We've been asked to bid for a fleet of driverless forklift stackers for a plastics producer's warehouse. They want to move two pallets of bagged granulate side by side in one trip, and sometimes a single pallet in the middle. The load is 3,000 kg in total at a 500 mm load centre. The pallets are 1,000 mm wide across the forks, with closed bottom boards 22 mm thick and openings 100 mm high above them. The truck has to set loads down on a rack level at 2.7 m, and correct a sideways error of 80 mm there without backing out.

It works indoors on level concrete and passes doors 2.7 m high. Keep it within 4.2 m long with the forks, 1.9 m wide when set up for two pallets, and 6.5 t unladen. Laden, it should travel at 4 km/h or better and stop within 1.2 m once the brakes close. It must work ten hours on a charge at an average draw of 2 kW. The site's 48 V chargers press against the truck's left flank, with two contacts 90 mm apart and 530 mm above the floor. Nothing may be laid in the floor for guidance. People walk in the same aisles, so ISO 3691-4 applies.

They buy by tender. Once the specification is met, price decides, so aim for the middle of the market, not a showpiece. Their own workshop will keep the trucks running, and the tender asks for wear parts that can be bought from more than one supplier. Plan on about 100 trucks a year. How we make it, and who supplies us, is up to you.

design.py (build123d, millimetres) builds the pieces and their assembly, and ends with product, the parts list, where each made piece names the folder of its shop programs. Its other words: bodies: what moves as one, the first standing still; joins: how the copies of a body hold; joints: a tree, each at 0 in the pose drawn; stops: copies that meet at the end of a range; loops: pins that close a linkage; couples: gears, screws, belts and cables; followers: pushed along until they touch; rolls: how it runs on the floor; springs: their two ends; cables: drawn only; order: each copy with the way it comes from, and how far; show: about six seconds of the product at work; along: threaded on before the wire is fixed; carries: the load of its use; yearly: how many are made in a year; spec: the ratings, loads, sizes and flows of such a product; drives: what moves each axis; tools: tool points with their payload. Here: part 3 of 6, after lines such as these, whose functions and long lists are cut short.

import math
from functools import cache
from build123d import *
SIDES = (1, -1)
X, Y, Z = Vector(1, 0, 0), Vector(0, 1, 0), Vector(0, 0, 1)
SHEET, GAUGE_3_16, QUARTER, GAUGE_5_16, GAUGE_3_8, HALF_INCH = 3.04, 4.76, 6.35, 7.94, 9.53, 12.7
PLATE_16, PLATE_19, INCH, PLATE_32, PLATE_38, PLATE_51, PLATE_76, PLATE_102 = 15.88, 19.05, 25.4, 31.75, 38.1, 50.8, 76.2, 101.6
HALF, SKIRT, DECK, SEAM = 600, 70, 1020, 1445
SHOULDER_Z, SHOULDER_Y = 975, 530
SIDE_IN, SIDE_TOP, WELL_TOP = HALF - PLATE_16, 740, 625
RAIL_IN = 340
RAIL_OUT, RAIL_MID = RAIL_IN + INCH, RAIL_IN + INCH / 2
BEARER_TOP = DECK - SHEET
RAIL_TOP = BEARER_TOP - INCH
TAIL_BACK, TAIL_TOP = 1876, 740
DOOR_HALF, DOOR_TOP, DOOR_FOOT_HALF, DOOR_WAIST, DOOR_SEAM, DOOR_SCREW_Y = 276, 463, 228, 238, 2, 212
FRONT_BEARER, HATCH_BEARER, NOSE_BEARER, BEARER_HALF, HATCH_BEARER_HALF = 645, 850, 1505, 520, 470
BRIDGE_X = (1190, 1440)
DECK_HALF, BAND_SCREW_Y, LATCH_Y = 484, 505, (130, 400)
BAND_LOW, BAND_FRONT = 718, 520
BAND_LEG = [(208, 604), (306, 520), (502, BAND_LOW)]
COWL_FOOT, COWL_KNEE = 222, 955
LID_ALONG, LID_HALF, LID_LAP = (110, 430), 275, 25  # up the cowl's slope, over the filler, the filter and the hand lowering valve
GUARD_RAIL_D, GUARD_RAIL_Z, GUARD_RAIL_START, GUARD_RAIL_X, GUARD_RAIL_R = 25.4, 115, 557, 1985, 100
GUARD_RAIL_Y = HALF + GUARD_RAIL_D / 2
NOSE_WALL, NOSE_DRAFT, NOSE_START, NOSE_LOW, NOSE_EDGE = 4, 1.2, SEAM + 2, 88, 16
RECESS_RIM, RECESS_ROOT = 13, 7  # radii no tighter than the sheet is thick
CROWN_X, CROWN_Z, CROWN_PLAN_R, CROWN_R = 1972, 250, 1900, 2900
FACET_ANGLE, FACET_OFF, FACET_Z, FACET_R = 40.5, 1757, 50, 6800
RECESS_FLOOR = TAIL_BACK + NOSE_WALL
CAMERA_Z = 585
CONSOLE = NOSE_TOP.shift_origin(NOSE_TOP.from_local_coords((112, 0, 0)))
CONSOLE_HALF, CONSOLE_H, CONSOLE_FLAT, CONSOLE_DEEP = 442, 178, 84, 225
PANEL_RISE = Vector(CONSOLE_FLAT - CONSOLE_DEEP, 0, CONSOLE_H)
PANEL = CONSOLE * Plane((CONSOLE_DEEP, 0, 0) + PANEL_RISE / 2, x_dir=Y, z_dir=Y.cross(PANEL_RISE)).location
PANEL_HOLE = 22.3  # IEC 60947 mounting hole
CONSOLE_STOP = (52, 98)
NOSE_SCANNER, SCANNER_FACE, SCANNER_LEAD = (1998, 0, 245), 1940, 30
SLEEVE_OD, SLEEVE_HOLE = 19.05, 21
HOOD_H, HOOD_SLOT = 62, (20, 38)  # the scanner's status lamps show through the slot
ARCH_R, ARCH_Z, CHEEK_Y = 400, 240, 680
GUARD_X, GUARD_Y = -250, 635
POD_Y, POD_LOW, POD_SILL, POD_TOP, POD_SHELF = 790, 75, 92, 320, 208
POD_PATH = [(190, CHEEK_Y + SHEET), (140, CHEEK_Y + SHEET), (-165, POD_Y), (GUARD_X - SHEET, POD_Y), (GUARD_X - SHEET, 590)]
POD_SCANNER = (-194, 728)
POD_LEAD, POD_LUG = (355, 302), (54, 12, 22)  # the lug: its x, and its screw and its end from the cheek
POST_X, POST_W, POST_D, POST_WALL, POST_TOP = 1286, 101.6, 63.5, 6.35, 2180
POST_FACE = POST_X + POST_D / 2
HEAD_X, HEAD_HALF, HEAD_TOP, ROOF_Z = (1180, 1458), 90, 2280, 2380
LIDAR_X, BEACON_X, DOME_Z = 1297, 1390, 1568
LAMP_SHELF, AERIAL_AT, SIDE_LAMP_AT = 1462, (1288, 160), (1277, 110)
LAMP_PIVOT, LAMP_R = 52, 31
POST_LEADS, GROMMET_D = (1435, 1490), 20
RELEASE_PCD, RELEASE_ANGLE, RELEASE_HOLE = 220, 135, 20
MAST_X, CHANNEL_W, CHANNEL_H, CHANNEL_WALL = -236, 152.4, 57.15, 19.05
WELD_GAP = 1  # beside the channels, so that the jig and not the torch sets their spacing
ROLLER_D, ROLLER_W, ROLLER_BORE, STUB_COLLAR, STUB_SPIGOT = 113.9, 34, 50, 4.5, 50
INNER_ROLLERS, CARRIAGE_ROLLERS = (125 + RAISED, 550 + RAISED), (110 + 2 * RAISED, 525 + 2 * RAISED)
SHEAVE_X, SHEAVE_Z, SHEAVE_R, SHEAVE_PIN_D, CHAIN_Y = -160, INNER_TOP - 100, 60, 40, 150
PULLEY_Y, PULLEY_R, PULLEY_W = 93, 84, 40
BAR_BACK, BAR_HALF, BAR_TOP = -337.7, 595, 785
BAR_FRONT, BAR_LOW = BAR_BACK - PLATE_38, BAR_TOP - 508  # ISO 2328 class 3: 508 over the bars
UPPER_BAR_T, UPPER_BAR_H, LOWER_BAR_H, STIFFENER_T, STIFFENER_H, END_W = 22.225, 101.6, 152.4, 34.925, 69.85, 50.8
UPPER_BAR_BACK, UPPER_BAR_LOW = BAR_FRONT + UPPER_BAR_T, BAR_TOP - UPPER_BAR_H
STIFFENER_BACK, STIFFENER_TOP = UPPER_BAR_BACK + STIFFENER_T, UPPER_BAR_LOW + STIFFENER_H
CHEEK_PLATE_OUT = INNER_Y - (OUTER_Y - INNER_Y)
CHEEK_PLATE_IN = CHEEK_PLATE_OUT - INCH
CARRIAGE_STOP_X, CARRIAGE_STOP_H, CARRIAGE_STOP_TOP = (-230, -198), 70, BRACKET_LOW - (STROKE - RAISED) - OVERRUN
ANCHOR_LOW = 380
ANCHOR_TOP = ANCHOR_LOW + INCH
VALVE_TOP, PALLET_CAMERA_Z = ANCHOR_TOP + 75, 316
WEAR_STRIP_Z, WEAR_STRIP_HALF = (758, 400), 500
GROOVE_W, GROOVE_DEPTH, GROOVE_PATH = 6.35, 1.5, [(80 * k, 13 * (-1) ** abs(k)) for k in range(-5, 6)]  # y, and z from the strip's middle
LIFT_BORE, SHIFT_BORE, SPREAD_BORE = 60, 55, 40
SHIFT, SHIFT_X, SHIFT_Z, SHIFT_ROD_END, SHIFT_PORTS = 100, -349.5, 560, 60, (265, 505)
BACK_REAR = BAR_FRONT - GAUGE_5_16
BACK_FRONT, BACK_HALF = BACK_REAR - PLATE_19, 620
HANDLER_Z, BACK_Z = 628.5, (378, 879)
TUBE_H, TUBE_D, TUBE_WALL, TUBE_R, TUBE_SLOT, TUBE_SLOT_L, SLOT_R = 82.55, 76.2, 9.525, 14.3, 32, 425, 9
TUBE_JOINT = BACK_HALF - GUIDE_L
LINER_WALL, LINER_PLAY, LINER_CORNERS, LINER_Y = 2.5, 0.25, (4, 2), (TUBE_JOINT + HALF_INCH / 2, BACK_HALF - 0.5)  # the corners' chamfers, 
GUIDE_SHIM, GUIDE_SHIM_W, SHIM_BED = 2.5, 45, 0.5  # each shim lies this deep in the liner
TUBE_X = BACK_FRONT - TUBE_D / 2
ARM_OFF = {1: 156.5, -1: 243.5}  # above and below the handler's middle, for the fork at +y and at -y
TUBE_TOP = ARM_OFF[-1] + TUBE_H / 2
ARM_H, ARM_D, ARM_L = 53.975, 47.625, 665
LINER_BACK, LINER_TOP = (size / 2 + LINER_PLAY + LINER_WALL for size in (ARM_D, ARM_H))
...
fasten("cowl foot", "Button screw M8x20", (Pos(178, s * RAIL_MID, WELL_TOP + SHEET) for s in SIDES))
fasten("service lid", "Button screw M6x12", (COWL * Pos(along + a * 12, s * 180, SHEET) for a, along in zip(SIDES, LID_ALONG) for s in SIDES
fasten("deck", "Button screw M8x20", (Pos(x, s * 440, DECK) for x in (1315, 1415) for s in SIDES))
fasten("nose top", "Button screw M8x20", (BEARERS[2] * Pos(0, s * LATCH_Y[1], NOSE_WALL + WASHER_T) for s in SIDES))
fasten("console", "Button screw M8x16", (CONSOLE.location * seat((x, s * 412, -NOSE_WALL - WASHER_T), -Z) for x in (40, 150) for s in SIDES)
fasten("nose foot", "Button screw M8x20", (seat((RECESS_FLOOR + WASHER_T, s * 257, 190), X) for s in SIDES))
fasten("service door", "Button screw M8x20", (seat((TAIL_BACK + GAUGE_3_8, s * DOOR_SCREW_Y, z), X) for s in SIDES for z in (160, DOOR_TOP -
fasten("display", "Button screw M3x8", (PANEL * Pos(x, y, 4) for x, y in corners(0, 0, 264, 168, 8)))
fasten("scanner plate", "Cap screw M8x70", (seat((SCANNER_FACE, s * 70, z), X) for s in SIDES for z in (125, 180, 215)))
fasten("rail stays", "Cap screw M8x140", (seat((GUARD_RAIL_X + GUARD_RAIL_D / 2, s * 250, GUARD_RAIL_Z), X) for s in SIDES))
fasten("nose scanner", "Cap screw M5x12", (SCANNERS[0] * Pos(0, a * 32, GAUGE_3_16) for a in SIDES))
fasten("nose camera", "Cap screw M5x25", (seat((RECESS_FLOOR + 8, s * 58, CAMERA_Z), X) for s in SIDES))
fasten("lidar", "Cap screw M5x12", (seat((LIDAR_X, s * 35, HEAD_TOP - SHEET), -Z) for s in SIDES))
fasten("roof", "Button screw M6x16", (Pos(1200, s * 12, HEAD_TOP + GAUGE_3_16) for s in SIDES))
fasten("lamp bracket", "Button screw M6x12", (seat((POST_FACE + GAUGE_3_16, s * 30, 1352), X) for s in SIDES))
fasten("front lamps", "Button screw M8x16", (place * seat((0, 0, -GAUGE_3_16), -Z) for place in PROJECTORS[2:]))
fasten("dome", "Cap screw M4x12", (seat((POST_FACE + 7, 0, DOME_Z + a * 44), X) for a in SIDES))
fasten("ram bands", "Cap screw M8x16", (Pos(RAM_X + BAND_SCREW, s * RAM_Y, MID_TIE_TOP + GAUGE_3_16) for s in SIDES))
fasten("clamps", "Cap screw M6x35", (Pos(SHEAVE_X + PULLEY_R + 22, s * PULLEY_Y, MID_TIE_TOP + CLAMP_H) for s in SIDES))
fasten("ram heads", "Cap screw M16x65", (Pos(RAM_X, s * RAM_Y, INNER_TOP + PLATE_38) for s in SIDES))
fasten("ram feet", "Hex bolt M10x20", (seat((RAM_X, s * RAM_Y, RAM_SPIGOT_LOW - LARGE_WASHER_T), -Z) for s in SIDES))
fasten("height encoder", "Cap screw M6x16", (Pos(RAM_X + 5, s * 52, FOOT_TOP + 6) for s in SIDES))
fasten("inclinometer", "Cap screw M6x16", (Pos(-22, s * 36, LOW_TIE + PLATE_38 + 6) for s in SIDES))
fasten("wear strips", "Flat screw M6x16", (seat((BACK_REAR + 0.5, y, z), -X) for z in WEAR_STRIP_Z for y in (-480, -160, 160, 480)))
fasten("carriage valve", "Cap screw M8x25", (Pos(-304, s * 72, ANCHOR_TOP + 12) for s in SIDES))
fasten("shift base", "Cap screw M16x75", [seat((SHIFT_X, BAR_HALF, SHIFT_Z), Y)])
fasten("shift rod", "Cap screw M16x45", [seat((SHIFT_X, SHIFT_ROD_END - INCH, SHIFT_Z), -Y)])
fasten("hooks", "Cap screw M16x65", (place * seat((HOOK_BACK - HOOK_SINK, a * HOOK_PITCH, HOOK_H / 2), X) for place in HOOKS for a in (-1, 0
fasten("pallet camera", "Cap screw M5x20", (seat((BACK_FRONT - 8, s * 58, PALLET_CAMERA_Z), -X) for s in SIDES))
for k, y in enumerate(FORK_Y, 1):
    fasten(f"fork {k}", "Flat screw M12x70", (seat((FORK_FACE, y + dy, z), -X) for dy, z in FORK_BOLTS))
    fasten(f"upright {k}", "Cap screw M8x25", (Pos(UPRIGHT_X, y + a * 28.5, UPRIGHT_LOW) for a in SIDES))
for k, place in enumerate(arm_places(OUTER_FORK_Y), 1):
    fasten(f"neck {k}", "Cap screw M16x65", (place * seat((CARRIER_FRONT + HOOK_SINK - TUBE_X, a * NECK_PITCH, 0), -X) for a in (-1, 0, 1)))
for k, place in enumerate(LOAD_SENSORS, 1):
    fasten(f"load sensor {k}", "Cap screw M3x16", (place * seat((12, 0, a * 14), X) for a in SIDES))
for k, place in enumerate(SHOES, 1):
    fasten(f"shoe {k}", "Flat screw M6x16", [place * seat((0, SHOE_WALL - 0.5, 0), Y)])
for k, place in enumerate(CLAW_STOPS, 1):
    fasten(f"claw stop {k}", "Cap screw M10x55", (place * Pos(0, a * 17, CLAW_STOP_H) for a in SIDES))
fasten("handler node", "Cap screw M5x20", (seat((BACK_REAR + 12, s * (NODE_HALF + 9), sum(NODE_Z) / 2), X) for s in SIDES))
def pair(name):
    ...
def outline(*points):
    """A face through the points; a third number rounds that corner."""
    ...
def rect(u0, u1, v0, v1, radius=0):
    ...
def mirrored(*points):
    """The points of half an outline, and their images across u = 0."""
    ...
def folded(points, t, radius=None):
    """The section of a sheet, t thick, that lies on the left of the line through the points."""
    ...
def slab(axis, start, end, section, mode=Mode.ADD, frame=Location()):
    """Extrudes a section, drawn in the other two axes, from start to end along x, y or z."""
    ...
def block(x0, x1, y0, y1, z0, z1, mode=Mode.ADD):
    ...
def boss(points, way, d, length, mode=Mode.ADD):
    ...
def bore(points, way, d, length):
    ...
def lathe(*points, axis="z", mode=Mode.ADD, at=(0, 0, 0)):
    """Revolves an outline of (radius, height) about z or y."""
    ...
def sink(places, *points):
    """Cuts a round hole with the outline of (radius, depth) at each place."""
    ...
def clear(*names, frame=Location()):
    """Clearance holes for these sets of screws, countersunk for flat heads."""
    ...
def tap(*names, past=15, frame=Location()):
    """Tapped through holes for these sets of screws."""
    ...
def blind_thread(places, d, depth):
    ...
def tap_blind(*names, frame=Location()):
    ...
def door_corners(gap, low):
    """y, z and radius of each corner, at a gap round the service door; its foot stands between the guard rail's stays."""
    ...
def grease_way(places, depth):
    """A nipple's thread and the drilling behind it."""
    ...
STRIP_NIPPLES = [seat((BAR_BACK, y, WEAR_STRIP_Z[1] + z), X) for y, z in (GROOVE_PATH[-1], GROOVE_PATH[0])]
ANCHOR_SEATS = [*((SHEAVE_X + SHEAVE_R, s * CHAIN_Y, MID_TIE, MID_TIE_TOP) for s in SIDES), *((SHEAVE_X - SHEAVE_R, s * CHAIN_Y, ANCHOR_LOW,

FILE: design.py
def make_bar_stiffener():
    with BuildPart() as bar:
        block(UPPER_BAR_BACK, STIFFENER_BACK, -BAR_HALF, BAR_HALF, UPPER_BAR_LOW, STIFFENER_TOP)
    return bar.part


def make_lower_bar():
    with BuildPart() as bar:
        block(BAR_FRONT, BAR_BACK, -BAR_HALF, BAR_HALF, BAR_LOW, BAR_LOW + LOWER_BAR_H)
        slab("x", BAR_FRONT, BAR_BACK, rect(-SHIFT - 20, SHIFT + 20, PALLET_CAMERA_Z - 10, PALLET_CAMERA_Z + 38, 23), Mode.SUBTRACT)  # the pallet camera's cable shifts along it
        tap_blind("wear strips")
        grease_way(STRIP_NIPPLES, PLATE_38)
    return bar.part


def make_carriage_end():
    with BuildPart() as end:
        block(BAR_FRONT, STIFFENER_BACK, BAR_HALF - END_W, BAR_HALF, BAR_LOW + LOWER_BAR_H, UPPER_BAR_LOW)
        clear("shift base")
    return end.part


def make_roller_plate():
    """Its jaws reach over and under the upper bar, so that the hooks' pull is taken by welds in shear on both sides of its line."""
    back, top, play = MAST_X + 46, BAR_TOP + 25, 0.3
    jaws = [(BAR_FRONT, top, 10), (BAR_FRONT, BAR_TOP + play), (UPPER_BAR_BACK, BAR_TOP + play), (UPPER_BAR_BACK, STIFFENER_TOP + play), (STIFFENER_BACK + play, STIFFENER_TOP + play),
            (STIFFENER_BACK + play, UPPER_BAR_LOW), (BAR_FRONT, UPPER_BAR_LOW), (BAR_FRONT, UPPER_BAR_LOW - 18), (BAR_BACK, UPPER_BAR_LOW - 30, 10)]
    with BuildPart() as plate:
        slab("y", CHEEK_PLATE_IN, CHEEK_PLATE_OUT, outline((BAR_BACK, BAR_LOW), (back, BAR_LOW, 25), (back, top, 25), *jaws))
        bore([(SHIFT_X - 15, CHEEK_PLATE_IN, SHIFT_Z)], Y, 66, INCH)  # room for the side shift's rod
        bore([(MAST_X, CHEEK_PLATE_IN, z) for z in CARRIAGE_ROLLERS], Y, STUB_SPIGOT, INCH)
    return plate.part


def make_carriage_stop():
    """Meets a sheave bracket while the upper rollers' centres are still 12 inside the channels."""
    with BuildPart() as stop:
        block(*CARRIAGE_STOP_X, CHEEK_PLATE_IN - PLATE_19, CHEEK_PLATE_IN, CARRIAGE_STOP_TOP - CARRIAGE_STOP_H, CARRIAGE_STOP_TOP)
    return stop.part


def make_anchor_plate():
    with BuildPart() as plate:
        block(BAR_BACK, MAST_X + 46, -CHEEK_PLATE_IN, CHEEK_PLATE_IN, ANCHOR_LOW, ANCHOR_TOP)
        bore([(x, y, low) for x, y, low, _ in ANCHOR_SEATS[2:]], Z, CLEARANCE[20], INCH)
        bore([(SHEAVE_X - PULLEY_R, -PULLEY_Y - 9, ANCHOR_LOW)], Z, 26, INCH)
        tap("carriage valve")
    return plate.part


def make_strip_blank():
    with BuildPart() as strip:
        block(BACK_REAR, BAR_FRONT, -WEAR_STRIP_HALF, WEAR_STRIP_HALF, WEAR_STRIP_Z[0] - 20, WEAR_STRIP_Z[0] + 20)
        bore([(BAR_FRONT, y, WEAR_STRIP_Z[0] + z) for y, z in (GROOVE_PATH[0], GROOVE_PATH[-1])], -X, 4, GAUGE_5_16)
        clear("wear strips")
    return strip.part


def make_wear_strip():
    """Grease enters at both ends of a zigzag groove. The lower strip, which the load presses, is fed from nipples; the upper one is packed at assembly."""
    with BuildPart() as strip:
        add(make_strip_blank())
        with BuildSketch(Plane((BACK_REAR, 0, WEAR_STRIP_Z[0]), x_dir=Y, z_dir=X)):
            for start, end in zip(GROOVE_PATH, GROOVE_PATH[1:]):
                SlotCenterPoint((Vector(start) + Vector(end)) / 2, end, GROOVE_W)
        extrude(amount=GROOVE_DEPTH, mode=Mode.SUBTRACT)
    return strip.part


def make_carriage_valve():
    with BuildPart() as valve:
        block(-318, -290, -84, 84, ANCHOR_TOP, ANCHOR_TOP + 12)
        block(-290, -232, -95, 130, ANCHOR_TOP, VALVE_TOP)
        boss([(-232, y, ANCHOR_TOP + 45) for y in (-45, 0, 45)], X, 36, 40)
        clear("carriage valve")
    return valve.part


def cylinder_barrel(d, wall, base, gland, low, top):
    """A barrel of bore d along y, whose piston runs from low to top."""
    way, r = math.copysign(1, gland - base), d / 2
    lathe((0, base), (r + wall, base), (r + wall, gland - 3 * way), (r + wall - 3, gland), (12.55, gland), (12.55, top), (r, top), (r, low), (0, low), axis="y")


def cylinder_rod(d, piston, end):
    way, r = math.copysign(1, end - piston), (d - 0.1) / 2
    lathe((0, piston), (r, piston), (r, piston + 30 * way), (12.5, piston + 30 * way), (12.5, end), (0, end), axis="y")


SHIFT_CYLINDER, SHIFT_PISTON = Pos(SHIFT_X, 0, SHIFT_Z), 400


def make_shift_barrel():
    with BuildPart() as barrel:
        cylinder_barrel(SHIFT_BORE, 4, BAR_HALF - END_W, 232, SHIFT_PISTON + SHIFT, SHIFT_PISTON - 30 - SHIFT)
        boss([(0, y, SHIFT_BORE / 2 + 2) for y in SHIFT_PORTS], Z, 18, 10)
        boss([(0, SHIFT_PORTS[1] + 15, -SHIFT_BORE / 2 - 2)], -Z, 12, 10)  # socket of the position transducer
        tap_blind("shift base", frame=SHIFT_CYLINDER)
    return barrel.part


def make_shift_rod():
    with BuildPart() as rod:
        cylinder_rod(SHIFT_BORE, SHIFT_PISTON, SHIFT_ROD_END)
        tap_blind("shift rod", frame=SHIFT_CYLINDER)
    return rod.part


# ---------------------------------------------------------------- handler

def make_back_plate():
    stop = INNER_FORK_Y - INNER_TRAVEL - CLAW_W / 2  # the inner forks' claws close against this tab
    (low, top), (y0, y1, z0, z1) = BACK_Z, PORT_BLOCK
    with BuildPart() as plate:
        slab("x", BACK_FRONT, BACK_REAR, outline(*mirrored((stop, BAR_LOW - HOOK_H - 0.5, 10), (stop, low, 3), (BACK_HALF, low), (BACK_HALF, top))))
        for s in SIDES:
            axis = HANDLER_Z - s * SPREAD_OFF
            slab("x", BACK_FRONT, BACK_REAR, rect(s * 415, s * 562, 521, 736, 20), Mode.SUBTRACT)
            slab("x", BACK_FRONT, BACK_REAR, rect(s * (y0 - 0.2), s * (y1 + 0.2), axis + s * (z0 - 0.5), axis + s * (z1 + 0.5), 3), Mode.SUBTRACT)
        bore([(BACK_FRONT, 0, PALLET_CAMERA_Z)], X, 20, PLATE_19)
        tap("hooks", "pallet camera", *pair("spread foot"))
        tap_blind("handler node", *pair("fork switch"), *pair("end post"), *(f"claw stop {k}" for k in range(1, 5)))
    return plate.part


def hook_body(length, front, seat_x, back, height, lip):
    """A block that lies on z = 0, with a lip behind seat_x."""
    slab("y", -length / 2, length / 2, outline((front, 0), (seat_x, 0), (seat_x, -lip), (back, -lip), (back, height), (front, height)))

def make_hook(seat_x=HOOK_SEAT):
    """The upper hooks slide on bronze pads; the lower one only keeps the handler from lifting."""
    with BuildPart() as hook:
        hook_body(HOOK_L, BACK_REAR, seat_x, HOOK_BACK, HOOK_H, HOOK_LIP)
        holes = [(HOOK_BACK, a * HOOK_PITCH, HOOK_H / 2) for a in (-1, 0, 1)]
        bore(holes, -X, CLEARANCE[16], HOOK_BACK - BACK_REAR)
        bore(holes, -X, HOOK_SINK_D, HOOK_SINK)
        if seat_x == HOOK_SEAT:
            tap_blind("far hook pad", frame=HOOKS[0])
            grease_way([Pos(*HOOK_GREASE, HOOK_H)], HOOK_H)
    return hook.part


def make_hook_pad():
    leg, t = HOOK_PAD_LEG, HOOK_PAD_T
    with BuildPart() as pad:
        slab("y", -HOOK_L / 2, HOOK_L / 2, outline((0, 0), (0, leg), (t, leg), (t, t), (leg, t), (leg, 0)))
        bore([(HOOK_SEAT - HOOK_GREASE[0], HOOK_GREASE[1], 0)], Z, 3, t)
        sink([HOOK_PADS[0].inverse() * p * Pos(0, 0, 0.5) for p in SCREWS["far hook pad"][1]], (7.2, 0), (CLEARANCE[6] / 2, 3.9), (CLEARANCE[6] / 2, t))
    return pad.part


def tube_section(inset):
    return rect(inset - TUBE_D / 2, TUBE_D / 2 - inset, inset - TUBE_H / 2, TUBE_H / 2 - inset, TUBE_R - inset)


def make_guide_tube():  # as long as the mill takes, with a tail tube butt-welded on beyond the arm's reach
    with BuildPart() as tube:
        slab("y", TUBE_JOINT, BACK_HALF, tube_section(0) - tube_section(TUBE_WALL))
        slab("x", -TUBE_D / 2, 0, rect(BACK_HALF - TUBE_SLOT_L, BACK_HALF + 20, -TUBE_SLOT / 2, TUBE_SLOT / 2, SLOT_R), Mode.SUBTRACT)
    return tube.part


def make_tail_tube():
    with BuildPart() as tube:
        slab("y", -BACK_HALF, TUBE_JOINT, tube_section(0) - tube_section(TUBE_WALL))
    return tube.part


def make_tube_plug():
    """Backs the butt weld between a guide tube and its tail, and stops the liner and its shims short of the weld."""
    with BuildPart() as plug:
        slab("y", TUBE_JOINT - HALF_INCH / 2, TUBE_JOINT + HALF_INCH / 2, tube_section(TUBE_WALL + WELD_GAP))
    return plug.part


def liner_section():
    """x and z round the liner, whose lips lie on the tube's front wall; its other three sides have a bed for a shim, and its corners are cut to clear the tube's."""
    front, inner_d, inner_h, (a, b) = TUBE_WALL - TUBE_D / 2, ARM_D / 2 + LINER_PLAY, ARM_H / 2 + LINER_PLAY, LINER_CORNERS
    bed = GUIDE_SHIM_W / 2 + 0.1
    half = [(LINER_BACK - SHIM_BED, bed), (LINER_BACK, bed), (LINER_BACK, LINER_TOP - b), (LINER_BACK - b, LINER_TOP), *mirrored((bed, LINER_TOP), (bed, LINER_TOP - SHIM_BED)),
            (front + a, LINER_TOP), (front, LINER_TOP - a), (front, TUBE_SLOT / 2), (-inner_d, TUBE_SLOT / 2), (-inner_d, inner_h), (inner_d, inner_h)]
    return [*half, *((x, -z) for x, z in half[::-1])]


def make_liner():
    with BuildPart() as liner:
        slab("y", *LINER_Y, outline(*liner_section()))
    return liner.part


def make_guide_shim():
    """Peeled to between 1 and 4, the shims over, under and behind each liner take up the tube's bore and the welding, and bring both liners of a fork into line with its arms."""
    length = LINER_Y[1] - LINER_Y[0]
    with BuildPart() as shim:
        block(-GUIDE_SHIM_W / 2, GUIDE_SHIM_W / 2, -length / 2, length / 2, 0, GUIDE_SHIM)
    return shim.part


GUIDE_SHIMS = [place * Rot(0, turn, 0) * Pos(0, 0, off - SHIM_BED) for place in arm_places(sum(LINER_Y) / 2) for turn, off in ((0, LINER_TOP), (180, LINER_TOP), (90, LINER_BACK))]


def make_end_post():
    """Closes the tubes' ends and keeps their liners and shims in."""
    front = TUBE_X - TUBE_D / 2
    gaps = [(HANDLER_Z + a * off, ARM_H / 2 + 1.5) for off in ARM_OFF.values() for a in SIDES] + [(HANDLER_Z, SPREAD_OFF + 31)]
    with BuildPart() as post:
        slab("y", BACK_HALF, BACK_HALF + PLATE_19, rect(front, BACK_REAR, HANDLER_Z - TUBE_TOP, HANDLER_Z + TUBE_TOP, 4))
        for z, half in gaps:
            slab("y", BACK_HALF, BACK_HALF + PLATE_19, rect(front - 10, TUBE_X + ARM_D / 2 + 1.5, z - half, z + half, 2), Mode.SUBTRACT)
        clear("far end post")
    return post.part


ARM_TAIL = CARRIER_W / 2 - ARM_L


def make_arm():
    along, end = ARM_LEAD / math.tan(math.radians(ARM_LEAD_ANGLE)), CARRIER_W / 2
    led_in = lambda half: mirrored((half, end), (half, ARM_TAIL + along), (half - ARM_LEAD, ARM_TAIL))
    with BuildPart() as arm:
        slab("z", -ARM_H / 2, ARM_H / 2, outline(*led_in(ARM_D / 2)))
        slab("x", -ARM_D / 2, ARM_D / 2, outline(*[(y, z) for z, y in led_in(ARM_H / 2)]), Mode.INTERSECT)
        slab("x", -ARM_D / 2, NECK_KEY - ARM_D / 2, rect(-end - SLOT_R, end + 2 * SLOT_R, -NECK_GROOVE / 2, NECK_GROOVE / 2, SLOT_R), Mode.SUBTRACT)
        tap_blind("neck 1", frame=arm_places(OUTER_FORK_Y)[0])
    return arm.part


def make_neck():
    """A key between arm and carrier. Its three screws press it with 127 MPa, of which the rated load takes off 100 at one edge."""
    back = NECK_KEY - ARM_D / 2
    with BuildPart() as neck:
        block(back - NECK, back, -CARRIER_W / 2, CARRIER_W / 2, -NECK / 2, NECK / 2)
        clear("neck 1", frame=arm_places(OUTER_FORK_Y)[0])
    return neck.part


def make_carrier(s):
    """The bar that an outer fork is bolted to. A pad stands out at each arm, and the grooves in the two pads set the arms' pitch."""
    w, h, ramp = CARRIER_W / 2, CARRIER_PAD_H / 2, CARRIER_PAD - CARRIER_REAR
    with BuildPart() as carrier:
        block(CARRIER_FRONT, CARRIER_REAR, -w, w, *CARRIER_Z)
        for z in (HANDLER_Z + a * ARM_OFF[s] for a in SIDES):
            slab("y", -w, w, outline((CARRIER_REAR, z - h - ramp), (CARRIER_PAD, z - h), (CARRIER_PAD, z + h), (CARRIER_REAR, z + h + ramp)))
            block(CARRIER_PAD - NECK_KEY, CARRIER_PAD, -w, w, z - NECK_GROOVE / 2, z + NECK_GROOVE / 2, Mode.SUBTRACT)
            holes = [(CARRIER_FRONT, a * NECK_PITCH, z) for a in (-1, 0, 1)]
            bore(holes, X, CLEARANCE[16], PLATE_38)
            bore(holes, X, HOOK_SINK_D, HOOK_SINK)
        tap("fork 1", frame=Pos(0, FORK_Y[0], 0))
    return carrier.part


INNER_CARRIERS = [Pos(CARRIER_REAR - INCH / 2, s * INNER_FORK_Y, 0) * Rot(0, 0, 90 - 90 * s) for s in SIDES]


def make_inner_carrier():
    """Its flag reaches inward to the second claw."""
    w, flag, low, top = CARRIER_W / 2, -CLAW_PITCH - CARRIER_W / 2, CARRIER_Z[0], INNER_CARRIER_TOP
    with BuildPart() as carrier:
        slab("x", -INCH / 2, INCH / 2, outline((-w, low, 5), (w, low, 5), (w, top, 5), (flag, top, 5), (flag, top - 84, 10), (-w, top - 142, 20)))
        tap("fork 3", frame=INNER_CARRIERS[0])
        tap_blind("load sensor 5", frame=INNER_CARRIERS[0])
    return carrier.part


def make_claw():
    """Its front wall keeps the shoe off the carrier, so that a 6 fillet runs all round its root."""
    with BuildPart() as claw:
        block(0, CLAW_L, -CLAW_W / 2, CLAW_W / 2, -SHOE_H, CLAW_T)
        block(CLAW_WALL, CLAW_WALL + SHOE_W, -CLAW_W / 2, CLAW_W / 2, -SHOE_H, 0, Mode.SUBTRACT)
        tap("shoe 1", frame=CLAWS[0])
    return claw.part


def make_shoe():
    w = SHOE_W / 2
    with BuildPart() as shoe:
        slab("z", -CLAW_W / 2, CLAW_W / 2, outline(*mirrored((w, 0), (w, SHOE_H), (w - SHOE_WALL, SHOE_H), (w - SHOE_WALL, SHOE_WALL))))
        clear("shoe 1", frame=SHOES[0])
    return shoe.part


def make_claw_stop():
    with BuildPart() as stop:
        block(-PLATE_19 / 2, PLATE_19 / 2, -CLAW_STOP_L / 2, CLAW_STOP_L / 2, 0, CLAW_STOP_H)
        clear("claw stop 1", frame=CLAW_STOPS[0])
    return stop.part


def make_fork_switch():
    """Sees the claw of an inner fork that is fully open."""
    with BuildPart() as switch:
        slab("x", 0, 12, rect(-10, 10, -15, 55, 3))
        bore([(0, 0, a * 8) for a in SIDES], X, CLEARANCE[5], 12)
    return switch.part


def make_handler_node():
    with BuildPart() as node:
        slab("x", BACK_REAR, BACK_REAR + 12, rect(-NODE_HALF - 18, NODE_HALF + 18, *NODE_Z, 5))
        slab("x", BACK_REAR + 12, BACK_REAR + NODE_DEEP, rect(-NODE_HALF, NODE_HALF, *NODE_Z, 5))
        clear("handler node")
    return node.part


def make_lug(reach, beyond, height, t, hole):
    """Stands on x = 0, with its hole at x = reach."""
    with BuildPart() as lug:
        slab("y", -t / 2, t / 2, outline((0, -height / 2), (reach + beyond, -height / 2, 8), (reach + beyond, height / 2, 8), (0, height / 2)))
        bore([(reach, -t / 2, 0)], Y, hole, t)
    return lug.part


def make_shift_lug():
    return make_lug(SHIFT_X - BACK_REAR, 24, 110, INCH, CLEARANCE[16])


def make_spread_lug():
    return make_lug(TUBE_X - CARRIER_REAR, 22, 50, INCH, CLEARANCE[16])


def make_spring_lug():
    return make_lug(SPRING_X - CARRIER_REAR, SPRING_OD / 2, SPRING_OD + 2, HALF_INCH, CLEARANCE[8])


def make_spring_seat():
    return make_lug(BACK_FRONT - SPRING_X, SPRING_OD / 2 + 1, SPRING_OD + 2, HALF_INCH, SPRING_ROD_HOLE)


def make_loom_ear():
    with BuildPart() as ear:
        slab("x", BACK_REAR, BACK_REAR + QUARTER, rect(*EAR_Y, 835, 998, 5))
        bore([(BACK_REAR, sum(EAR_Y) / 2, EAR_HOLE)], X, GROMMET_D, QUARTER)
    return ear.part


SPREAD_CYLINDERS = [place * Pos(TUBE_X, 0, HANDLER_Z - SPREAD_OFF) for place in turned(HANDLER_Z)]
SPRING_RODS = [place * Pos(SPRING_X, 0, HANDLER_Z - SPRING_OFF) for place in turned(HANDLER_Z)]
SPREAD_PISTON = 140


def make_spread_barrel():
    """A pipe leads from the port block to each end of the bore; the block fills a window of the back plate and takes the thrust."""
    back, ends = TUBE_D / 2, (SPREAD_PISTON - SPREAD, SPREAD_PISTON + 30)
    with BuildPart() as barrel:
        cylinder_barrel(SPREAD_BORE, 5, -460, 208, *ends)
        for a, end in zip((-1, 1), ends):
            block(back - 8, back, a * SPREAD_FEET - 12, a * SPREAD_FEET + 12, -44, 44)
            block(21, back - 8, a * SPREAD_FEET - 12, a * SPREAD_FEET + 12, -13, 13)
            block(17, 33, end - 8, end + 8, 11.5, 24)
        boss([(26, ends[0], 17)], Y, 10, ends[1] - ends[0])
        slab("x", 18, back + PLATE_19 - 1, rect(*PORT_BLOCK, 4))
        clear("far spread foot", frame=SPREAD_CYLINDERS[0])
    return barrel.part


def make_spread_rod():
    with BuildPart() as rod:
        cylinder_rod(SPREAD_BORE, SPREAD_PISTON, OUTER_FORK_Y - INCH / 2)
        tap_blind("far spread rod", frame=SPREAD_CYLINDERS[0])
    return rod.part


def make_spring_rod():
    with BuildPart() as rod:
        boss([(0, -SPRING_TAIL, 0)], Y, SPRING_ROD_D, SPRING_TAIL + SPRING_END)
        blind_thread([seat((0, -SPRING_TAIL, 0), -Y), seat((0, SPRING_END, 0), Y)], 8, 20)
    return rod.part


TIP_POCKET, TIP_R = 48, 4
DUCT = [Vector(FORK_END + TIP_POCKET - 2, 0, TIP_SENSOR_Z), Vector(CARRIER_FRONT, 0, DUCT_END_Z)]


def make_fork():
    """The tip sensor's lead runs in a deep-drilled duct, which passes the heel near its neutral axis, and up a groove that the carrier covers."""
    heel, (narrow, nose), r, (groove_w, groove_depth) = BLADE_TOP - BLADE, FORK_NOSE, TIP_SENSOR_D / 2 + 0.1, FORK_GROOVE
    with BuildPart() as fork:
        slab("y", -FORK_W / 2, FORK_W / 2, outline((CARRIER_FRONT, FORK_TOP), (FORK_FACE, FORK_TOP), (FORK_FACE, BLADE_TOP, HEEL_R[0]), (FORK_END, BLADE_TOP, TIP_R), (FORK_END, BLADE_TOP - FORK_TIP),
                                                   (FORK_END + FORK_TAPER, heel, 500), (CARRIER_FRONT, heel, HEEL_R[1])))
        for s in SIDES:
            split(bisect_by=Plane((FORK_END, s * (FORK_W / 2 - narrow), BLADE_TOP), z_dir=(narrow / nose, -s, 0)))
        bore(DUCT[:1], DUCT[1] - DUCT[0], DUCT_D, (DUCT[1] - DUCT[0]).length)
        block(CARRIER_FRONT - groove_depth, CARRIER_FRONT, -groove_w / 2, groove_w / 2, heel, FORK_TOP, Mode.SUBTRACT)
        sink([seat((FORK_END, 0, TIP_SENSOR_Z), -X)], (r, 0), (r, TIP_POCKET), (0, TIP_POCKET + 0.6 * r))
        clear("fork 1", frame=Pos(0, FORK_Y[0], 0))
        tap_blind("upright 1", frame=Pos(0, FORK_Y[0], 0))
    return fork.part


def make_tip_sensor():
    with BuildPart() as sensor:
        boss([(FORK_END + 3, 0, TIP_SENSOR_Z)], X, TIP_SENSOR_D, 35)
    return sensor.part


def make_upright_foot():
    with BuildPart() as foot:
        slab("z", FORK_TOP, UPRIGHT_LOW, rect(FORK_FACE, CARRIER_FRONT, -42, 42, 4))
        clear("upright 1", frame=Pos(0, FORK_Y[0], 0))
    return foot.part


def make_upright():
    with BuildPart() as upright:
        with BuildLine(Plane.XZ) as path:
            stem = Line((UPRIGHT_X, UPRIGHT_LOW), (UPRIGHT_X, UPRIGHT_KNEE))
            knee = JernArc((UPRIGHT_X, UPRIGHT_KNEE), (0, 1), UPRIGHT_R, -UPRIGHT_BEND)
            Line(knee @ 1, knee @ 1 + (knee % 1) * UPRIGHT_TIP)
        with BuildSketch(Plane.XY.offset(UPRIGHT_LOW)), Locations((UPRIGHT_X, 0)):
            RectangleRounded(UPRIGHT_A, UPRIGHT_A, UPRIGHT_WALL)
            Rectangle(UPRIGHT_A - 2 * UPRIGHT_WALL, UPRIGHT_A - 2 * UPRIGHT_WALL, mode=Mode.SUBTRACT)
        sweep(path=path.line)
        tap("load sensor 1", past=2, frame=Pos(0, FORK_Y[0], 0))
    return upright.part


def make_load_sensor():
    with BuildPart() as sensor:
        slab("x", 0, 12, rect(-12, 34, -20, 20, 3))
        bore([(0, 0, a * 14) for a in SIDES], X, CLEARANCE[3], 12)
    return sensor.part


def make_camera():
    """Looks along +x."""
    with BuildPart() as camera:
        slab("x", 0, 8, rect(-66, 66, -20, 20, 8))
        slab("x", 8, 36, rect(-48, 48, -24, 24, 10))
        boss([(36, y, 0) for y in (-22, 22)], X, 30, 3)
        bore([(0, s * 58, 0) for s in SIDES], X, CLEARANCE[5], 8)
    return camera.part


# ---------------------------------------------------------------- nose: one formed skin; each body is drawn "inset" under the outer face

def crown(inset):
    axis = Axis((CROWN_X - CROWN_PLAN_R, 0, 0), Z)
    with BuildPart() as body:
        with BuildSketch(Plane.XZ):
            with Locations((CROWN_X - CROWN_R, CROWN_Z)):
                Circle(CROWN_R - inset)
            with Locations((1700, 550)):
                Rectangle(1000, 1500, mode=Mode.INTERSECT)
        revolve(axis=axis, revolution_arc=70)
    return body.part.rotate(axis, -35)


def facet(s, inset):
    way = X.rotate(Axis.Z, s * FACET_ANGLE)
    along = Z.cross(way)
    return Solid.make_cylinder(FACET_R - inset, 6000, Plane(way * (FACET_OFF - FACET_R) + FACET_Z * Z - along * 3000, x_dir=-way, z_dir=along))


def drafted(section, x0, x1, draft, at, grow):
    """A prism along x that has the section, grown all round, at x = at and opens toward +x by the draft."""
    slope, grow = math.tan(math.radians(draft)), grow / math.cos(math.radians(draft))
    sized = lambda x: offset(section, amount, kind=Kind.INTERSECTION, mode=Mode.PRIVATE) if (amount := grow + slope * (x - at)) else section
    return Solid.make_loft([(Plane.YZ.offset(x) * sized(x)).faces()[0].outer_wire() for x in (x0, x1)], ruled=True)


def pocket(section, draft, inset):
    """A recess with a flat floor on the tail plate."""
    tool = drafted(section, RECESS_FLOOR - inset, CROWN_X + 20, draft, RECESS_FLOOR, inset)
    return tool.fillet(RECESS_ROOT + inset, tool.faces().sort_by(Axis.X)[0].edges())


def emboss(section, depth, span, inset):
    """A shallow recess whose floor follows the crown; its section stands at the start of the span along x."""
    prism = drafted(section, *span, 20, span[0], inset)
    tool = (prism - crown(inset + depth)).solid()
    return tool.fillet(RECESS_ROOT + inset, tool.faces().filter_by(GeomType.REVOLUTION)[0].edges())


def notch(s, inset):
    """The step low in each corner."""
    corner, way = Vector(1822, s * 470, 185), X.rotate(Axis.Z, s * FACET_ANGLE)
    walls = [(corner, X), (corner, (s * Y).rotate(Axis.Z, -s * 13)), (corner, -Z.rotate(Axis.Y, -4)), (way * (FACET_OFF - 22), way)]
    with BuildPart() as tool:
        block(1700, 2000, s * 350, s * 700, -100, 300)
        for point, inward in walls:
            split(bisect_by=Plane(point - inward * inset, z_dir=inward))
        fillet([e for e in tool.edges() if e.center().X < 1990 and abs(e.center().Y) < 690 and e.center().Z > -90], RECESS_ROOT + inset)
    return tool.part


def nose_body(inset, start, low):
    body = Solid.make_box(600, 1400, 1100, Plane((start, -700, low)))
    section = [Vector(NOSE_START, *p) for p in mirrored((HALF, low), (HALF, SHOULDER_Z), (SHOULDER_Y, DECK))]
    for a, b in zip(section, section[1:]):
        inward = (X.cross(b - a).normalized() - X * math.tan(math.radians(NOSE_DRAFT))).normalized()
        body = body.split(Plane(a + inward * inset, z_dir=inward))
    body = (body & crown(inset) & facet(1, inset) & facet(-1, inset)).solid()
    body = body.fillet(NOSE_EDGE - inset, [e for e in body.edges() if e.center().X > start + 1 and e.center().Z > low + 1])
    recesses = [pocket(outline(*mirrored((290, 0, 20), (290, 474, 24))), 6, inset),  # for the scanner
                pocket(outline(*mirrored((92, CAMERA_Z - 50, 12), (120, CAMERA_Z + 48, 12))), 7, inset),  # for the camera
                emboss(outline(*mirrored((0, 749, 160), (380, 792, 4), (404, 817, 3), (241, 803, 62), (316, 1060, 14))), 16, (1795, 1945), inset),  # the wing
                emboss(outline(*mirrored((230, 880, 8), (285, 1060, 14))), 32, (1778, 1915), inset),  # the brow over it
                notch(1, inset), notch(-1, inset)]
    for recess in recesses:
        cut = (body - recess).solid()
        rim = [e for e in new_edges(body, recess, combined=cut) if e.center().Z > low + 1]
        body = cut.fillet(RECESS_RIM - inset, rim)
    return body


NOSE_LEADS = [(CONSOLE.location * Pos(60, y, 1), 25) for y in (-60, -20, 20)] + [(seat((RECESS_FLOOR + 1, 0, CAMERA_Z), X), 22)]
# The guard rail's stays pass through the shell and stand on the tail plate.
NOSE_SLEEVES = [(seat((RECESS_FLOOR + 1, p.position.Y, p.position.Z), X), SLEEVE_HOLE) for p in SCREWS["rail stays"][1]]


def make_nose():
    with BuildPart() as nose:
        add(nose_body(0, NOSE_START, NOSE_LOW))
        add(nose_body(NOSE_WALL, NOSE_START - 20, NOSE_LOW - 20), mode=Mode.SUBTRACT)
        slab("x", TAIL_BACK - 1, RECESS_FLOOR + 1, outline(*door_corners(DOOR_SEAM, NOSE_LOW - 1)), Mode.SUBTRACT)
        clear("nose top", "console", "nose foot", "nose camera")
        for place, d in NOSE_LEADS + NOSE_SLEEVES:
            sink([place], (d / 2, 0), (d / 2, 8))
    return nose.part


CONSOLE_PATH = [(CONSOLE_DEEP, 0), (CONSOLE_FLAT, CONSOLE_H), (0, CONSOLE_H), (0, 0)]


def panel_holes(name):
    sink([place * Pos(0, 0, 1) for place, _ in PANEL_DEVICES[name]], (PANEL_HOLE / 2, 0), (PANEL_HOLE / 2, 10))


def make_console():
    toe = Vector(CONSOLE_DEEP, 0) + Vector(PANEL_RISE.X, PANEL_RISE.Z).normalized() * 2.5
    with BuildPart() as console:
        slab("y", SHEET - CONSOLE_HALF, CONSOLE_HALF - SHEET, folded([(toe.X, toe.Y), *CONSOLE_PATH[1:]], SHEET), frame=CONSOLE.location)
        slab("z", -5, 1, rect(-114, 114, -68, 68, 4), Mode.SUBTRACT, PANEL)
        sink([place * Pos(0, 0, 1) for place, t in PANEL_DEVICES["console"] if t == SHEET], (PANEL_HOLE / 2, 0), (PANEL_HOLE / 2, 10))
        tap("display", past=1)
    return console.part


def make_console_end():
    with BuildPart() as end:
        slab("y", CONSOLE_HALF - SHEET, CONSOLE_HALF, outline(*[(*p, 2 * SHEET) if p[1] else p for p in CONSOLE_PATH]))
        bore([(CONSOLE_STOP[0], CONSOLE_HALF, CONSOLE_STOP[1])], -Y, PANEL_HOLE, SHEET)
        tap("far stop plate", frame=CONSOLE.location)
    return end.part


def make_console_foot():
    with BuildPart() as foot:
        block(15, 185, 385, CONSOLE_HALF - SHEET, 0, GAUGE_3_8)
        tap("console", frame=CONSOLE.location)
    return foot.part


def make_stop_plate():
    with BuildPart() as plate:
        slab("z", 0, SHEET, rect(-28, 28, -47, 47, 4))
        bore([(0, 0, 0)], Z, PANEL_HOLE, SHEET)
        clear("far stop plate", frame=STOP_PLATES[0])
    return plate.part


def make_scanner_plate():
    top = NOSE_SCANNER[2]
    with BuildPart() as plate:
        slab("y", -282, 282, folded([(SCANNER_FACE, 98), (SCANNER_FACE, top), (TAIL_BACK + GAUGE_3_8 + 3, top)], GAUGE_3_16))
        bore([(SCANNER_FACE, 0, top - SCANNER_LEAD)], -X, GROMMET_D, GAUGE_3_16)
        for y in (p.position.Y for p in SCREWS["rail stays"][1]):  # open below, so that it lifts off the guard rail's stays
            slab("x", SCANNER_FACE - GAUGE_3_16, SCANNER_FACE, rect(y - 12, y + 12, SKIRT, GUARD_RAIL_Z + 12, 10), Mode.SUBTRACT)
        clear("scanner plate")
    return plate.part


HOOD_R, SLEEVE_L = 56, SCANNER_FACE - GAUGE_3_16 - TAIL_BACK - GAUGE_3_8
STAY_L = GUARD_RAIL_X - GUARD_RAIL_D / 2 - TAIL_BACK


def make_scanner_hood():
    x, _, top = NOSE_SCANNER
    with BuildPart() as hood:
        with BuildSketch(Plane.XY.offset(top - HOOD_H)), Locations((x - 200, 0)):
            SlotCenterToCenter(400, 2 * HOOD_R)
            SlotCenterToCenter(400, 2 * (HOOD_R - SHEET), mode=Mode.SUBTRACT)
        extrude(amount=HOOD_H)
        split(bisect_by=Plane.YZ.offset(SCANNER_FACE))
        slab("z", top - HOOD_H, top - HOOD_H + HOOD_SLOT[1], outline((x, 0), *((x + 2 * HOOD_R, -s * HOOD_SLOT[0]) for s in SIDES)), Mode.SUBTRACT)
    return hood.part


def make_scanner_lid():
    x, _, top = NOSE_SCANNER
    with BuildPart() as lid:
        with BuildSketch(Plane.XY.offset(top)), Locations((x - 200, 0)):
            SlotCenterToCenter(400, 2 * HOOD_R)
        extrude(amount=GAUGE_3_16)
        split(bisect_by=Plane.YZ.offset(SCANNER_FACE - 30))
        clear("nose scanner")
    return lid.part


def make_guard_rail():
    with BuildPart() as rail:
        with BuildLine(Plane.XY.offset(GUARD_RAIL_Z)) as path:
            FilletPolyline(*[(x, s * GUARD_RAIL_Y) for x, s in ((GUARD_RAIL_START, -1), (GUARD_RAIL_X, -1), (GUARD_RAIL_X, 1), (GUARD_RAIL_START, 1))], radius=GUARD_RAIL_R)
        with BuildSketch(Plane((GUARD_RAIL_START, -GUARD_RAIL_Y, GUARD_RAIL_Z), z_dir=X)):
            Circle(GUARD_RAIL_D / 2)
        sweep(path=path.line)
        clear(*pair("guard rail"), "rail stays")
    return rail.part


# ---------------------------------------------------------------- bands, deck and wheel covers: laser-cut and bent sheet

def handed(part, s):
    """The piece at +y, or its mirror image."""
    return part if s > 0 else mirror(part, Plane.XZ)


def make_band(s):
    out = HALF + SHEET
    with BuildPart() as band:
        slab("x", BAND_LEG[0][0], SEAM - 1, folded([(out, BAND_LEG[1][1]), (out, SHOULDER_Z), (SHOULDER_Y + 2, DECK), (DECK_HALF + 1, DECK)], SHEET))
        slab("y", 0, out, outline(*BAND_LEG, (SEAM, BAND_LOW), (SEAM, DECK + 1), (BAND_FRONT, DECK + 1), (BAND_FRONT, 960)), Mode.INTERSECT)
        clear("far band")
        tap("far strip", past=1)
        sink([STRIPS[0] * Pos(95, 0, 1)], (6, 0), (6, 6))
    return handed(band.part, s)

def make_cowl():
    end = FRONT_BEARER + 14
    with BuildPart() as cowl:
        slab("y", 3 - HALF, HALF - 3, folded([(end, DECK), (BAND_FRONT, DECK), (BAND_FRONT, COWL_KNEE), (COWL_FOOT, WELL_TOP + SHEET), (152, WELL_TOP + SHEET)], SHEET))
        for s in SIDES:
            block(BAND_FRONT - 1, end, s * DECK_HALF, s * HALF, COWL_KNEE + 14, DECK, Mode.SUBTRACT)
            slab("z", -10, 10, rect(140, 365, s * (RAIL_MID - 52), s * (RAIL_MID + 52), 20), Mode.SUBTRACT, COWL)
        slab("z", -10, 10, rect(LID_ALONG[0] + LID_LAP, LID_ALONG[1] - LID_LAP, LID_LAP - LID_HALF, LID_HALF - LID_LAP, 20), Mode.SUBTRACT, COWL)
        clear("cowl top", "cowl foot", "service lid")
    return cowl.part


def make_service_lid():
    with BuildPart() as lid:
        slab("z", 0, SHEET, rect(*LID_ALONG, -LID_HALF, LID_HALF, 12))
        clear("service lid", frame=COWL)
    return lid.part


def post_room():
    return rect(POST_X - POST_D / 2 - 7, POST_FACE + 7, -POST_W / 2 - 7, POST_W / 2 + 7, 8)


def make_hatch():
    with BuildPart() as hatch:
        block(FRONT_BEARER + 15, POST_X - 0.5, -DECK_HALF, DECK_HALF, BEARER_TOP, DECK)
        slab("z", BEARER_TOP, DECK, post_room(), Mode.SUBTRACT)
        bore([(HATCH_BEARER, s * y, BEARER_TOP) for s in SIDES for y in LATCH_Y], Z, CLEARANCE[8], SHEET)
    return hatch.part


def make_deck():
    with BuildPart() as deck:
        block(POST_X + 0.5, SEAM - 1, -DECK_HALF, DECK_HALF, BEARER_TOP, DECK)
        slab("z", BEARER_TOP, DECK, post_room(), Mode.SUBTRACT)
        clear("deck")
    return deck.part


def make_latch():
    with BuildPart() as latch:
        lathe((0, -20), (4, -20), (4, 0), (13, 0), (12, 5), (6, 6), (6, 12), (0, 12))
        slab("z", 11, 21, rect(-6, 6, -24, 24, 5))
    return latch.part


def make_wheel_guard(s):
    top, inner, bend = WELL_TOP + SHEET, RAIL_IN + 2, 2 * SHEET + 1
    with BuildPart() as guard:
        slab("z", SKIRT, top - bend - 2, folded([(20, GUARD_Y), (GUARD_X, GUARD_Y), (GUARD_X, inner)], SHEET))
        slab("x", GUARD_X + bend + 2, 20, folded([(GUARD_Y, top - 30), (GUARD_Y, top), (inner, top)], SHEET))
        block(20, 150, inner, HALF - 1, WELL_TOP, top)
        slab("y", GUARD_Y - SHEET, GUARD_Y, rect(POD_SCANNER[0] - 12, POD_SCANNER[0] + 12, 160, 275, 10), Mode.SUBTRACT)
        bore(release_points(s, GUARD_Y), -Y, RELEASE_HOLE, SHEET)  # behind the pod
        clear("far guard", "far pod front")
    return handed(guard.part, s)


def arch(radius):
    """The quarter circle over the wheel, and its run down to the skirt."""
    with BuildSketch() as shape:
        with BuildLine():
            Polyline((0, ARCH_Z + radius), (0, SKIRT), (radius, SKIRT), (radius, ARCH_Z))
            CenterArc((0, ARCH_Z), radius, 0, 90)
        make_face()
    return shape.sketch


def make_cheek(s):
    with BuildPart() as cheek:
        slab("y", CHEEK_Y - SHEET, CHEEK_Y, arch(ARCH_R) & rect(20, ARCH_R, SKIRT, ARCH_Z + ARCH_R))
        slab("z", SKIRT, WELL_TOP, folded([(20, CHEEK_Y), (0, CHEEK_Y), (0, GUARD_Y + 1)], SHEET))
        bore(release_points(s, CHEEK_Y), -Y, RELEASE_HOLE, SHEET)  # behind the pod
        clear("far cheek", "far pod back")
    return handed(cheek.part, s)


def make_rim(s):
    with BuildPart() as rim:
        slab("y", HALF, CHEEK_Y - SHEET, arch(ARCH_R) - arch(ARCH_R - SHEET))
        clear("far rim")
    return handed(rim.part, s)


def scanner_view():
    """The part of the pod's plan that its scanner looks through."""
    ends = [Vector(POD_PATH[1]) + POD_WAY * 35 + Z.cross(POD_WAY) * a for a in (-20, 20)]
    return outline(*[(p.X, p.Y) for p in ends], (-100, 660), (-300, 660), (-300, 850), (100, 850))


def make_pod_wall(s):
    with BuildPart() as wall:
        slab("z", POD_LOW, POD_TOP, folded(POD_PATH, SHEET))
        slab("z", POD_LOW, POD_SHELF - 70, scanner_view(), Mode.SUBTRACT)
        block(-228, -188, POD_Y - 10, POD_Y, POD_SHELF - 71, POD_SHELF - 15, Mode.SUBTRACT)
        slab("z", -10, 1, rect(-80, 80, -22, 22, 8), Mode.SUBTRACT, POD_FACES[0])
        clear("far pod back", "far pod front", "far pod cover")
    return handed(wall.part, s)


def make_pod_sill():
    with BuildPart() as sill:
        slab("z", POD_LOW, POD_SILL, folded(POD_PATH, SHEET))
        slab("z", POD_LOW, POD_SILL, scanner_view(), Mode.INTERSECT)
    return sill.part


def make_pod_lid():
    with BuildPart() as lid:
        slab("z", POD_TOP, POD_TOP + SHEET, outline((POD_PATH[1][0], CHEEK_Y), POD_PATH[1], (*POD_PATH[2], 6), (*POD_PATH[3], 6), (GUARD_X - SHEET, GUARD_Y), (-1, GUARD_Y), (-1, CHEEK_Y)))
        panel_holes("far pod")
        clear("far pod lid")
    return lid.part


def make_pod_lug():
    with BuildPart() as lug:
        block(-PLATE_19 / 2, PLATE_19 / 2, 0, POD_LUG[2], -PLATE_19 / 2, PLATE_19 / 2)
        bore([(0, POD_LUG[1], -PLATE_19 / 2)], Z, 6, PLATE_19)
    return lug.part


def make_pod_shelf():
    with BuildPart() as shelf:
        slab("z", POD_SHELF, POD_SHELF + GAUGE_3_16, outline((GUARD_X, 680), (-170, 680), (-170, POD_Y - SHEET), (GUARD_X, POD_Y - SHEET, 5)))
        block(-170, -148, 680, 765, POD_SHELF, POD_SHELF + GAUGE_3_16)
        clear("far scanner")
    return shelf.part


def make_pod_cover():
    with BuildPart() as cover:
        slab("z", 0, SHEET, rect(-112, 112, -42, 42, 4))
        clear("far pod cover", frame=POD_FACES[0])
    return cover.part


# ---------------------------------------------------------------- sensor post

def make_bridge():
    with BuildPart() as bridge:
        block(*BRIDGE_X, -BEARER_HALF, BEARER_HALF, RAIL_TOP, BEARER_TOP)
        slab("z", RAIL_TOP, BEARER_TOP, rect(POST_X - POST_D / 2 - 0.2, POST_FACE + 0.2, -POST_W / 2 - 0.2, POST_W / 2 + 0.2, POST_WALL), Mode.SUBTRACT)
        clear("bridge")
        tap("deck", *pair("band"))
        tap_blind("loop clamp")
    return bridge.part


def make_post():
    with BuildPart() as post:
        slab("z", RAIL_TOP - 8, POST_TOP, rect(POST_X - POST_D / 2, POST_FACE, -POST_W / 2, POST_W / 2, POST_WALL))
        block(POST_X - POST_D / 2 + POST_WALL, POST_FACE - POST_WALL, POST_WALL - POST_W / 2, POST_W / 2 - POST_WALL, 0, POST_TOP, Mode.SUBTRACT)
        tap("lamp bracket", "dome", *pair("post"), past=2)
        bore([(POST_FACE, 0, DOME_Z), (POST_X - POST_D / 2 + POST_WALL, 0, POST_LEADS[0])], -X, GROMMET_D, POST_WALL)
        bore([(POST_X, -POST_W / 2, z) for z in POST_LEADS], Y, GROMMET_D, POST_W)
    return post.part


def make_head_floor():
    with BuildPart() as floor:
        slab("z", POST_TOP, POST_TOP + HALF_INCH, rect(HEAD_X[0] + SHEET, HEAD_X[1] - SHEET, SHEET - HEAD_HALF, HEAD_HALF - SHEET, 3))
        slab("z", POST_TOP, POST_TOP + HALF_INCH, rect(POST_X - 24, POST_X + 24, -42, 42, 8), Mode.SUBTRACT)
        tap_blind(*pair("head"))
    return floor.part


HEAD_PATH = [(HEAD_X[1], POST_TOP), (HEAD_X[1], 2242), (1424, HEAD_TOP), (HEAD_X[0], HEAD_TOP), (HEAD_X[0], POST_TOP)]
BEVEL_LOW, BEVEL_TOP = (Vector(x, 0, z) for x, z in HEAD_PATH[1:3])
HEAD_BEVEL = Plane((BEVEL_LOW + BEVEL_TOP) / 2, x_dir=BEVEL_LOW - BEVEL_TOP, z_dir=(BEVEL_LOW - BEVEL_TOP).cross(Y)).location


def make_head_hood():
    with BuildPart() as hood:
        slab("y", SHEET - HEAD_HALF, HEAD_HALF - SHEET, folded(HEAD_PATH, SHEET))
        bore([(LIDAR_X, 0, HEAD_TOP)], -Z, 22, SHEET)
        for y in (35, 55):  # vents in the bevel
            slab("z", -5, 1, rect(-10, 10, y - 3, y + 3, 2.5), Mode.SUBTRACT, HEAD_BEVEL)
        panel_holes("head")
        clear("lidar", "roof")
    return hood.part


def make_head_side():
    with BuildPart() as side:
        slab("y", HEAD_HALF - SHEET, HEAD_HALF, outline(*[(*p, 2 * SHEET) if p[1] > POST_TOP else p for p in HEAD_PATH]))
        clear("far head")
    return side.part


def make_roof():
    stem = 1222
    with BuildPart() as roof:
        slab("y", -HEAD_HALF, HEAD_HALF, folded([(1188, HEAD_TOP), (stem, HEAD_TOP), (stem, ROOF_Z), (1476, ROOF_Z)], GAUGE_3_16))
        for s in SIDES:
            block(HEAD_X[0], stem + 14, s * 24, s * HEAD_HALF, HEAD_TOP, ROOF_Z + GAUGE_3_16, Mode.SUBTRACT)
        clear("roof")
    return roof.part


def make_lamp_bracket():
    face = POST_FACE + GAUGE_3_16
    with BuildPart() as bracket:
        slab("y", -185, 185, folded([(face, 1335), (face, LAMP_SHELF), (1255, LAMP_SHELF)], GAUGE_3_16))
        block(1230, POST_FACE, -POST_W / 2 - 1, POST_W / 2 + 1, LAMP_SHELF - 24, LAMP_SHELF, Mode.SUBTRACT)
        block(POST_FACE - 1, face, -POST_W / 2 - 1, POST_W / 2 + 1, LAMP_SHELF - 24, LAMP_SHELF, Mode.SUBTRACT)
        for s in SIDES:
            block(POST_FACE, face, s * 100, s * 185, 1335, 1425, Mode.SUBTRACT)
        panel_holes("lamp bracket")
        clear("lamp bracket", "front lamps", *pair("projector"))
    return bracket.part


# ---------------------------------------------------------------- bought sensors, lamps and controls

def make_scanner_body():
    with BuildPart() as body:
        slab("z", -70, 0, outline((-50, -51), (51, -51, 50), (51, 51, 50), (-50, 51)))
        tap_blind("nose scanner", frame=SCANNERS[0])
    return body.part


def make_scanner_optics():
    with BuildPart() as optics:
        lathe((0, -70), (38, -70), (46, -100), (48, -101), (48, -113), (44, -115), (0, -115))
    return optics.part


def make_lidar():
    with BuildPart() as lidar:
        lathe((0, 0), (51.5, 0), (51.5, 20), (49, 21), (49, 58), (51.5, 59), (51.5, 72, 4), (0, 72))
        tap_blind("lidar", frame=Pos(LIDAR_X, 0, HEAD_TOP))
    return lidar.part


def make_dome():
    with BuildPart() as dome:
        lathe((0, 0), (53, 0), (53, 7), (38, 7), (36, 34, 22), (17, 36), (0, 36))
        bore([(0, a * 44, 0) for a in SIDES], Z, CLEARANCE[4], 7)
    return dome.part


def make_dome_lens():
    with BuildPart() as lens:
        lathe((0, 36), (17, 36), (17, 46, 9), (0, 46))
    return lens.part


def make_lamp_yoke():
    half = LAMP_R + 0.5
    with BuildPart() as yoke:
        slab("y", -half - 3, half + 3, outline((-14, 0), (14, 0), (10, LAMP_PIVOT + 10, 9), (-10, LAMP_PIVOT + 10, 9)))
        block(-15, 15, -half, half, 13, LAMP_PIVOT + 10, Mode.SUBTRACT)
        bore([(0, -half - 3, LAMP_PIVOT)], Y, 6, 2 * half + 6)
        bore([(0, 0, 0)], Z, 8, 13)
    return yoke.part


def make_projector():
    """Shines along z; two screws clamp it in its yoke at the pitch that is set."""
    with BuildPart() as lamp:
        boss([(0, 0, -20)], Z, 2 * LAMP_R, 52)
        for s in SIDES:
            lathe(*[(r, s * (LAMP_R + y)) for r, y in ((0, -2), (7, -2), (7, 0.5), (3, 0.5), (3, 3.5), (5.5, 3.5), (5.5, 7.5), (0, 7.5))], axis="y")
    return lamp.part


def make_projector_lens():
    with BuildPart() as lens:
        lathe((0, 32), (28, 32), (27, 42, 8), (0, 43))
    return lens.part


def stem():
    """The M22 x 1.5 bush and the contact block of a panel device."""
    lathe((0, -40), (9.5, -40), (9.5, -18), (11, -18), (11, 0), (0, 0))


def make_panel_device(*head):
    with BuildPart() as device:
        stem()
        lathe((0, 0), *head, (0, head[-1][1]))
    return device.part


def make_grommet():
    r = GROMMET_D / 2
    with BuildPart() as grommet:
        lathe((r - 2, 1.5), (r + 2.5, 1.5), (r + 2.5, 0), (r + 0.02, 0), (r + 0.02, -6.5), (r - 0.5, -7), (r - 2, -7))
    return grommet.part


def make_stop_head():
    with BuildPart() as head:
        lathe((0, 14), (12, 14), (12, 20), (20, 22), (20, 34, 6), (0, 36))
    return head.part


def make_key_switch():
    with BuildPart() as switch:
        stem()
        lathe((0, 0), (14.5, 0), (14.5, 8), (10, 12), (0, 12))
        slab("x", -1.2, 1.2, rect(-10, 10, 11, 36, 4))
    return switch.part


def make_status_lamp():
    with BuildPart() as lamp:
        stem()
        slab("z", 0, 11, rect(-15, 15, -48, 48, 14))
        fillet(lamp.edges().group_by(Axis.Z)[-1], 6)
    return lamp.part


def make_light_strip():
    with BuildPart() as strip:
        slab("z", 0, 4, rect(-140, 140, -15, 15, 14))
        slab("z", 4, 9, rect(-122, 122, -13, 13, 12))
        clear("far strip", frame=STRIPS[0])
    return strip.part


def make_display():
    with BuildPart() as display:
        slab("z", 0, 4, rect(-132, 132, -84, 84, 6))
        slab("z", -34, 0, rect(-112, 112, -66, 66, 4))
        slab("z", 2, 4, rect(-104, 104, -60, 60), Mode.SUBTRACT)
        clear("display", frame=PANEL)
    return display.part


def make_screen():
    with BuildPart() as screen:
        slab("z", 2, 3.5, rect(-104, 104, -60, 60))
    return screen.part
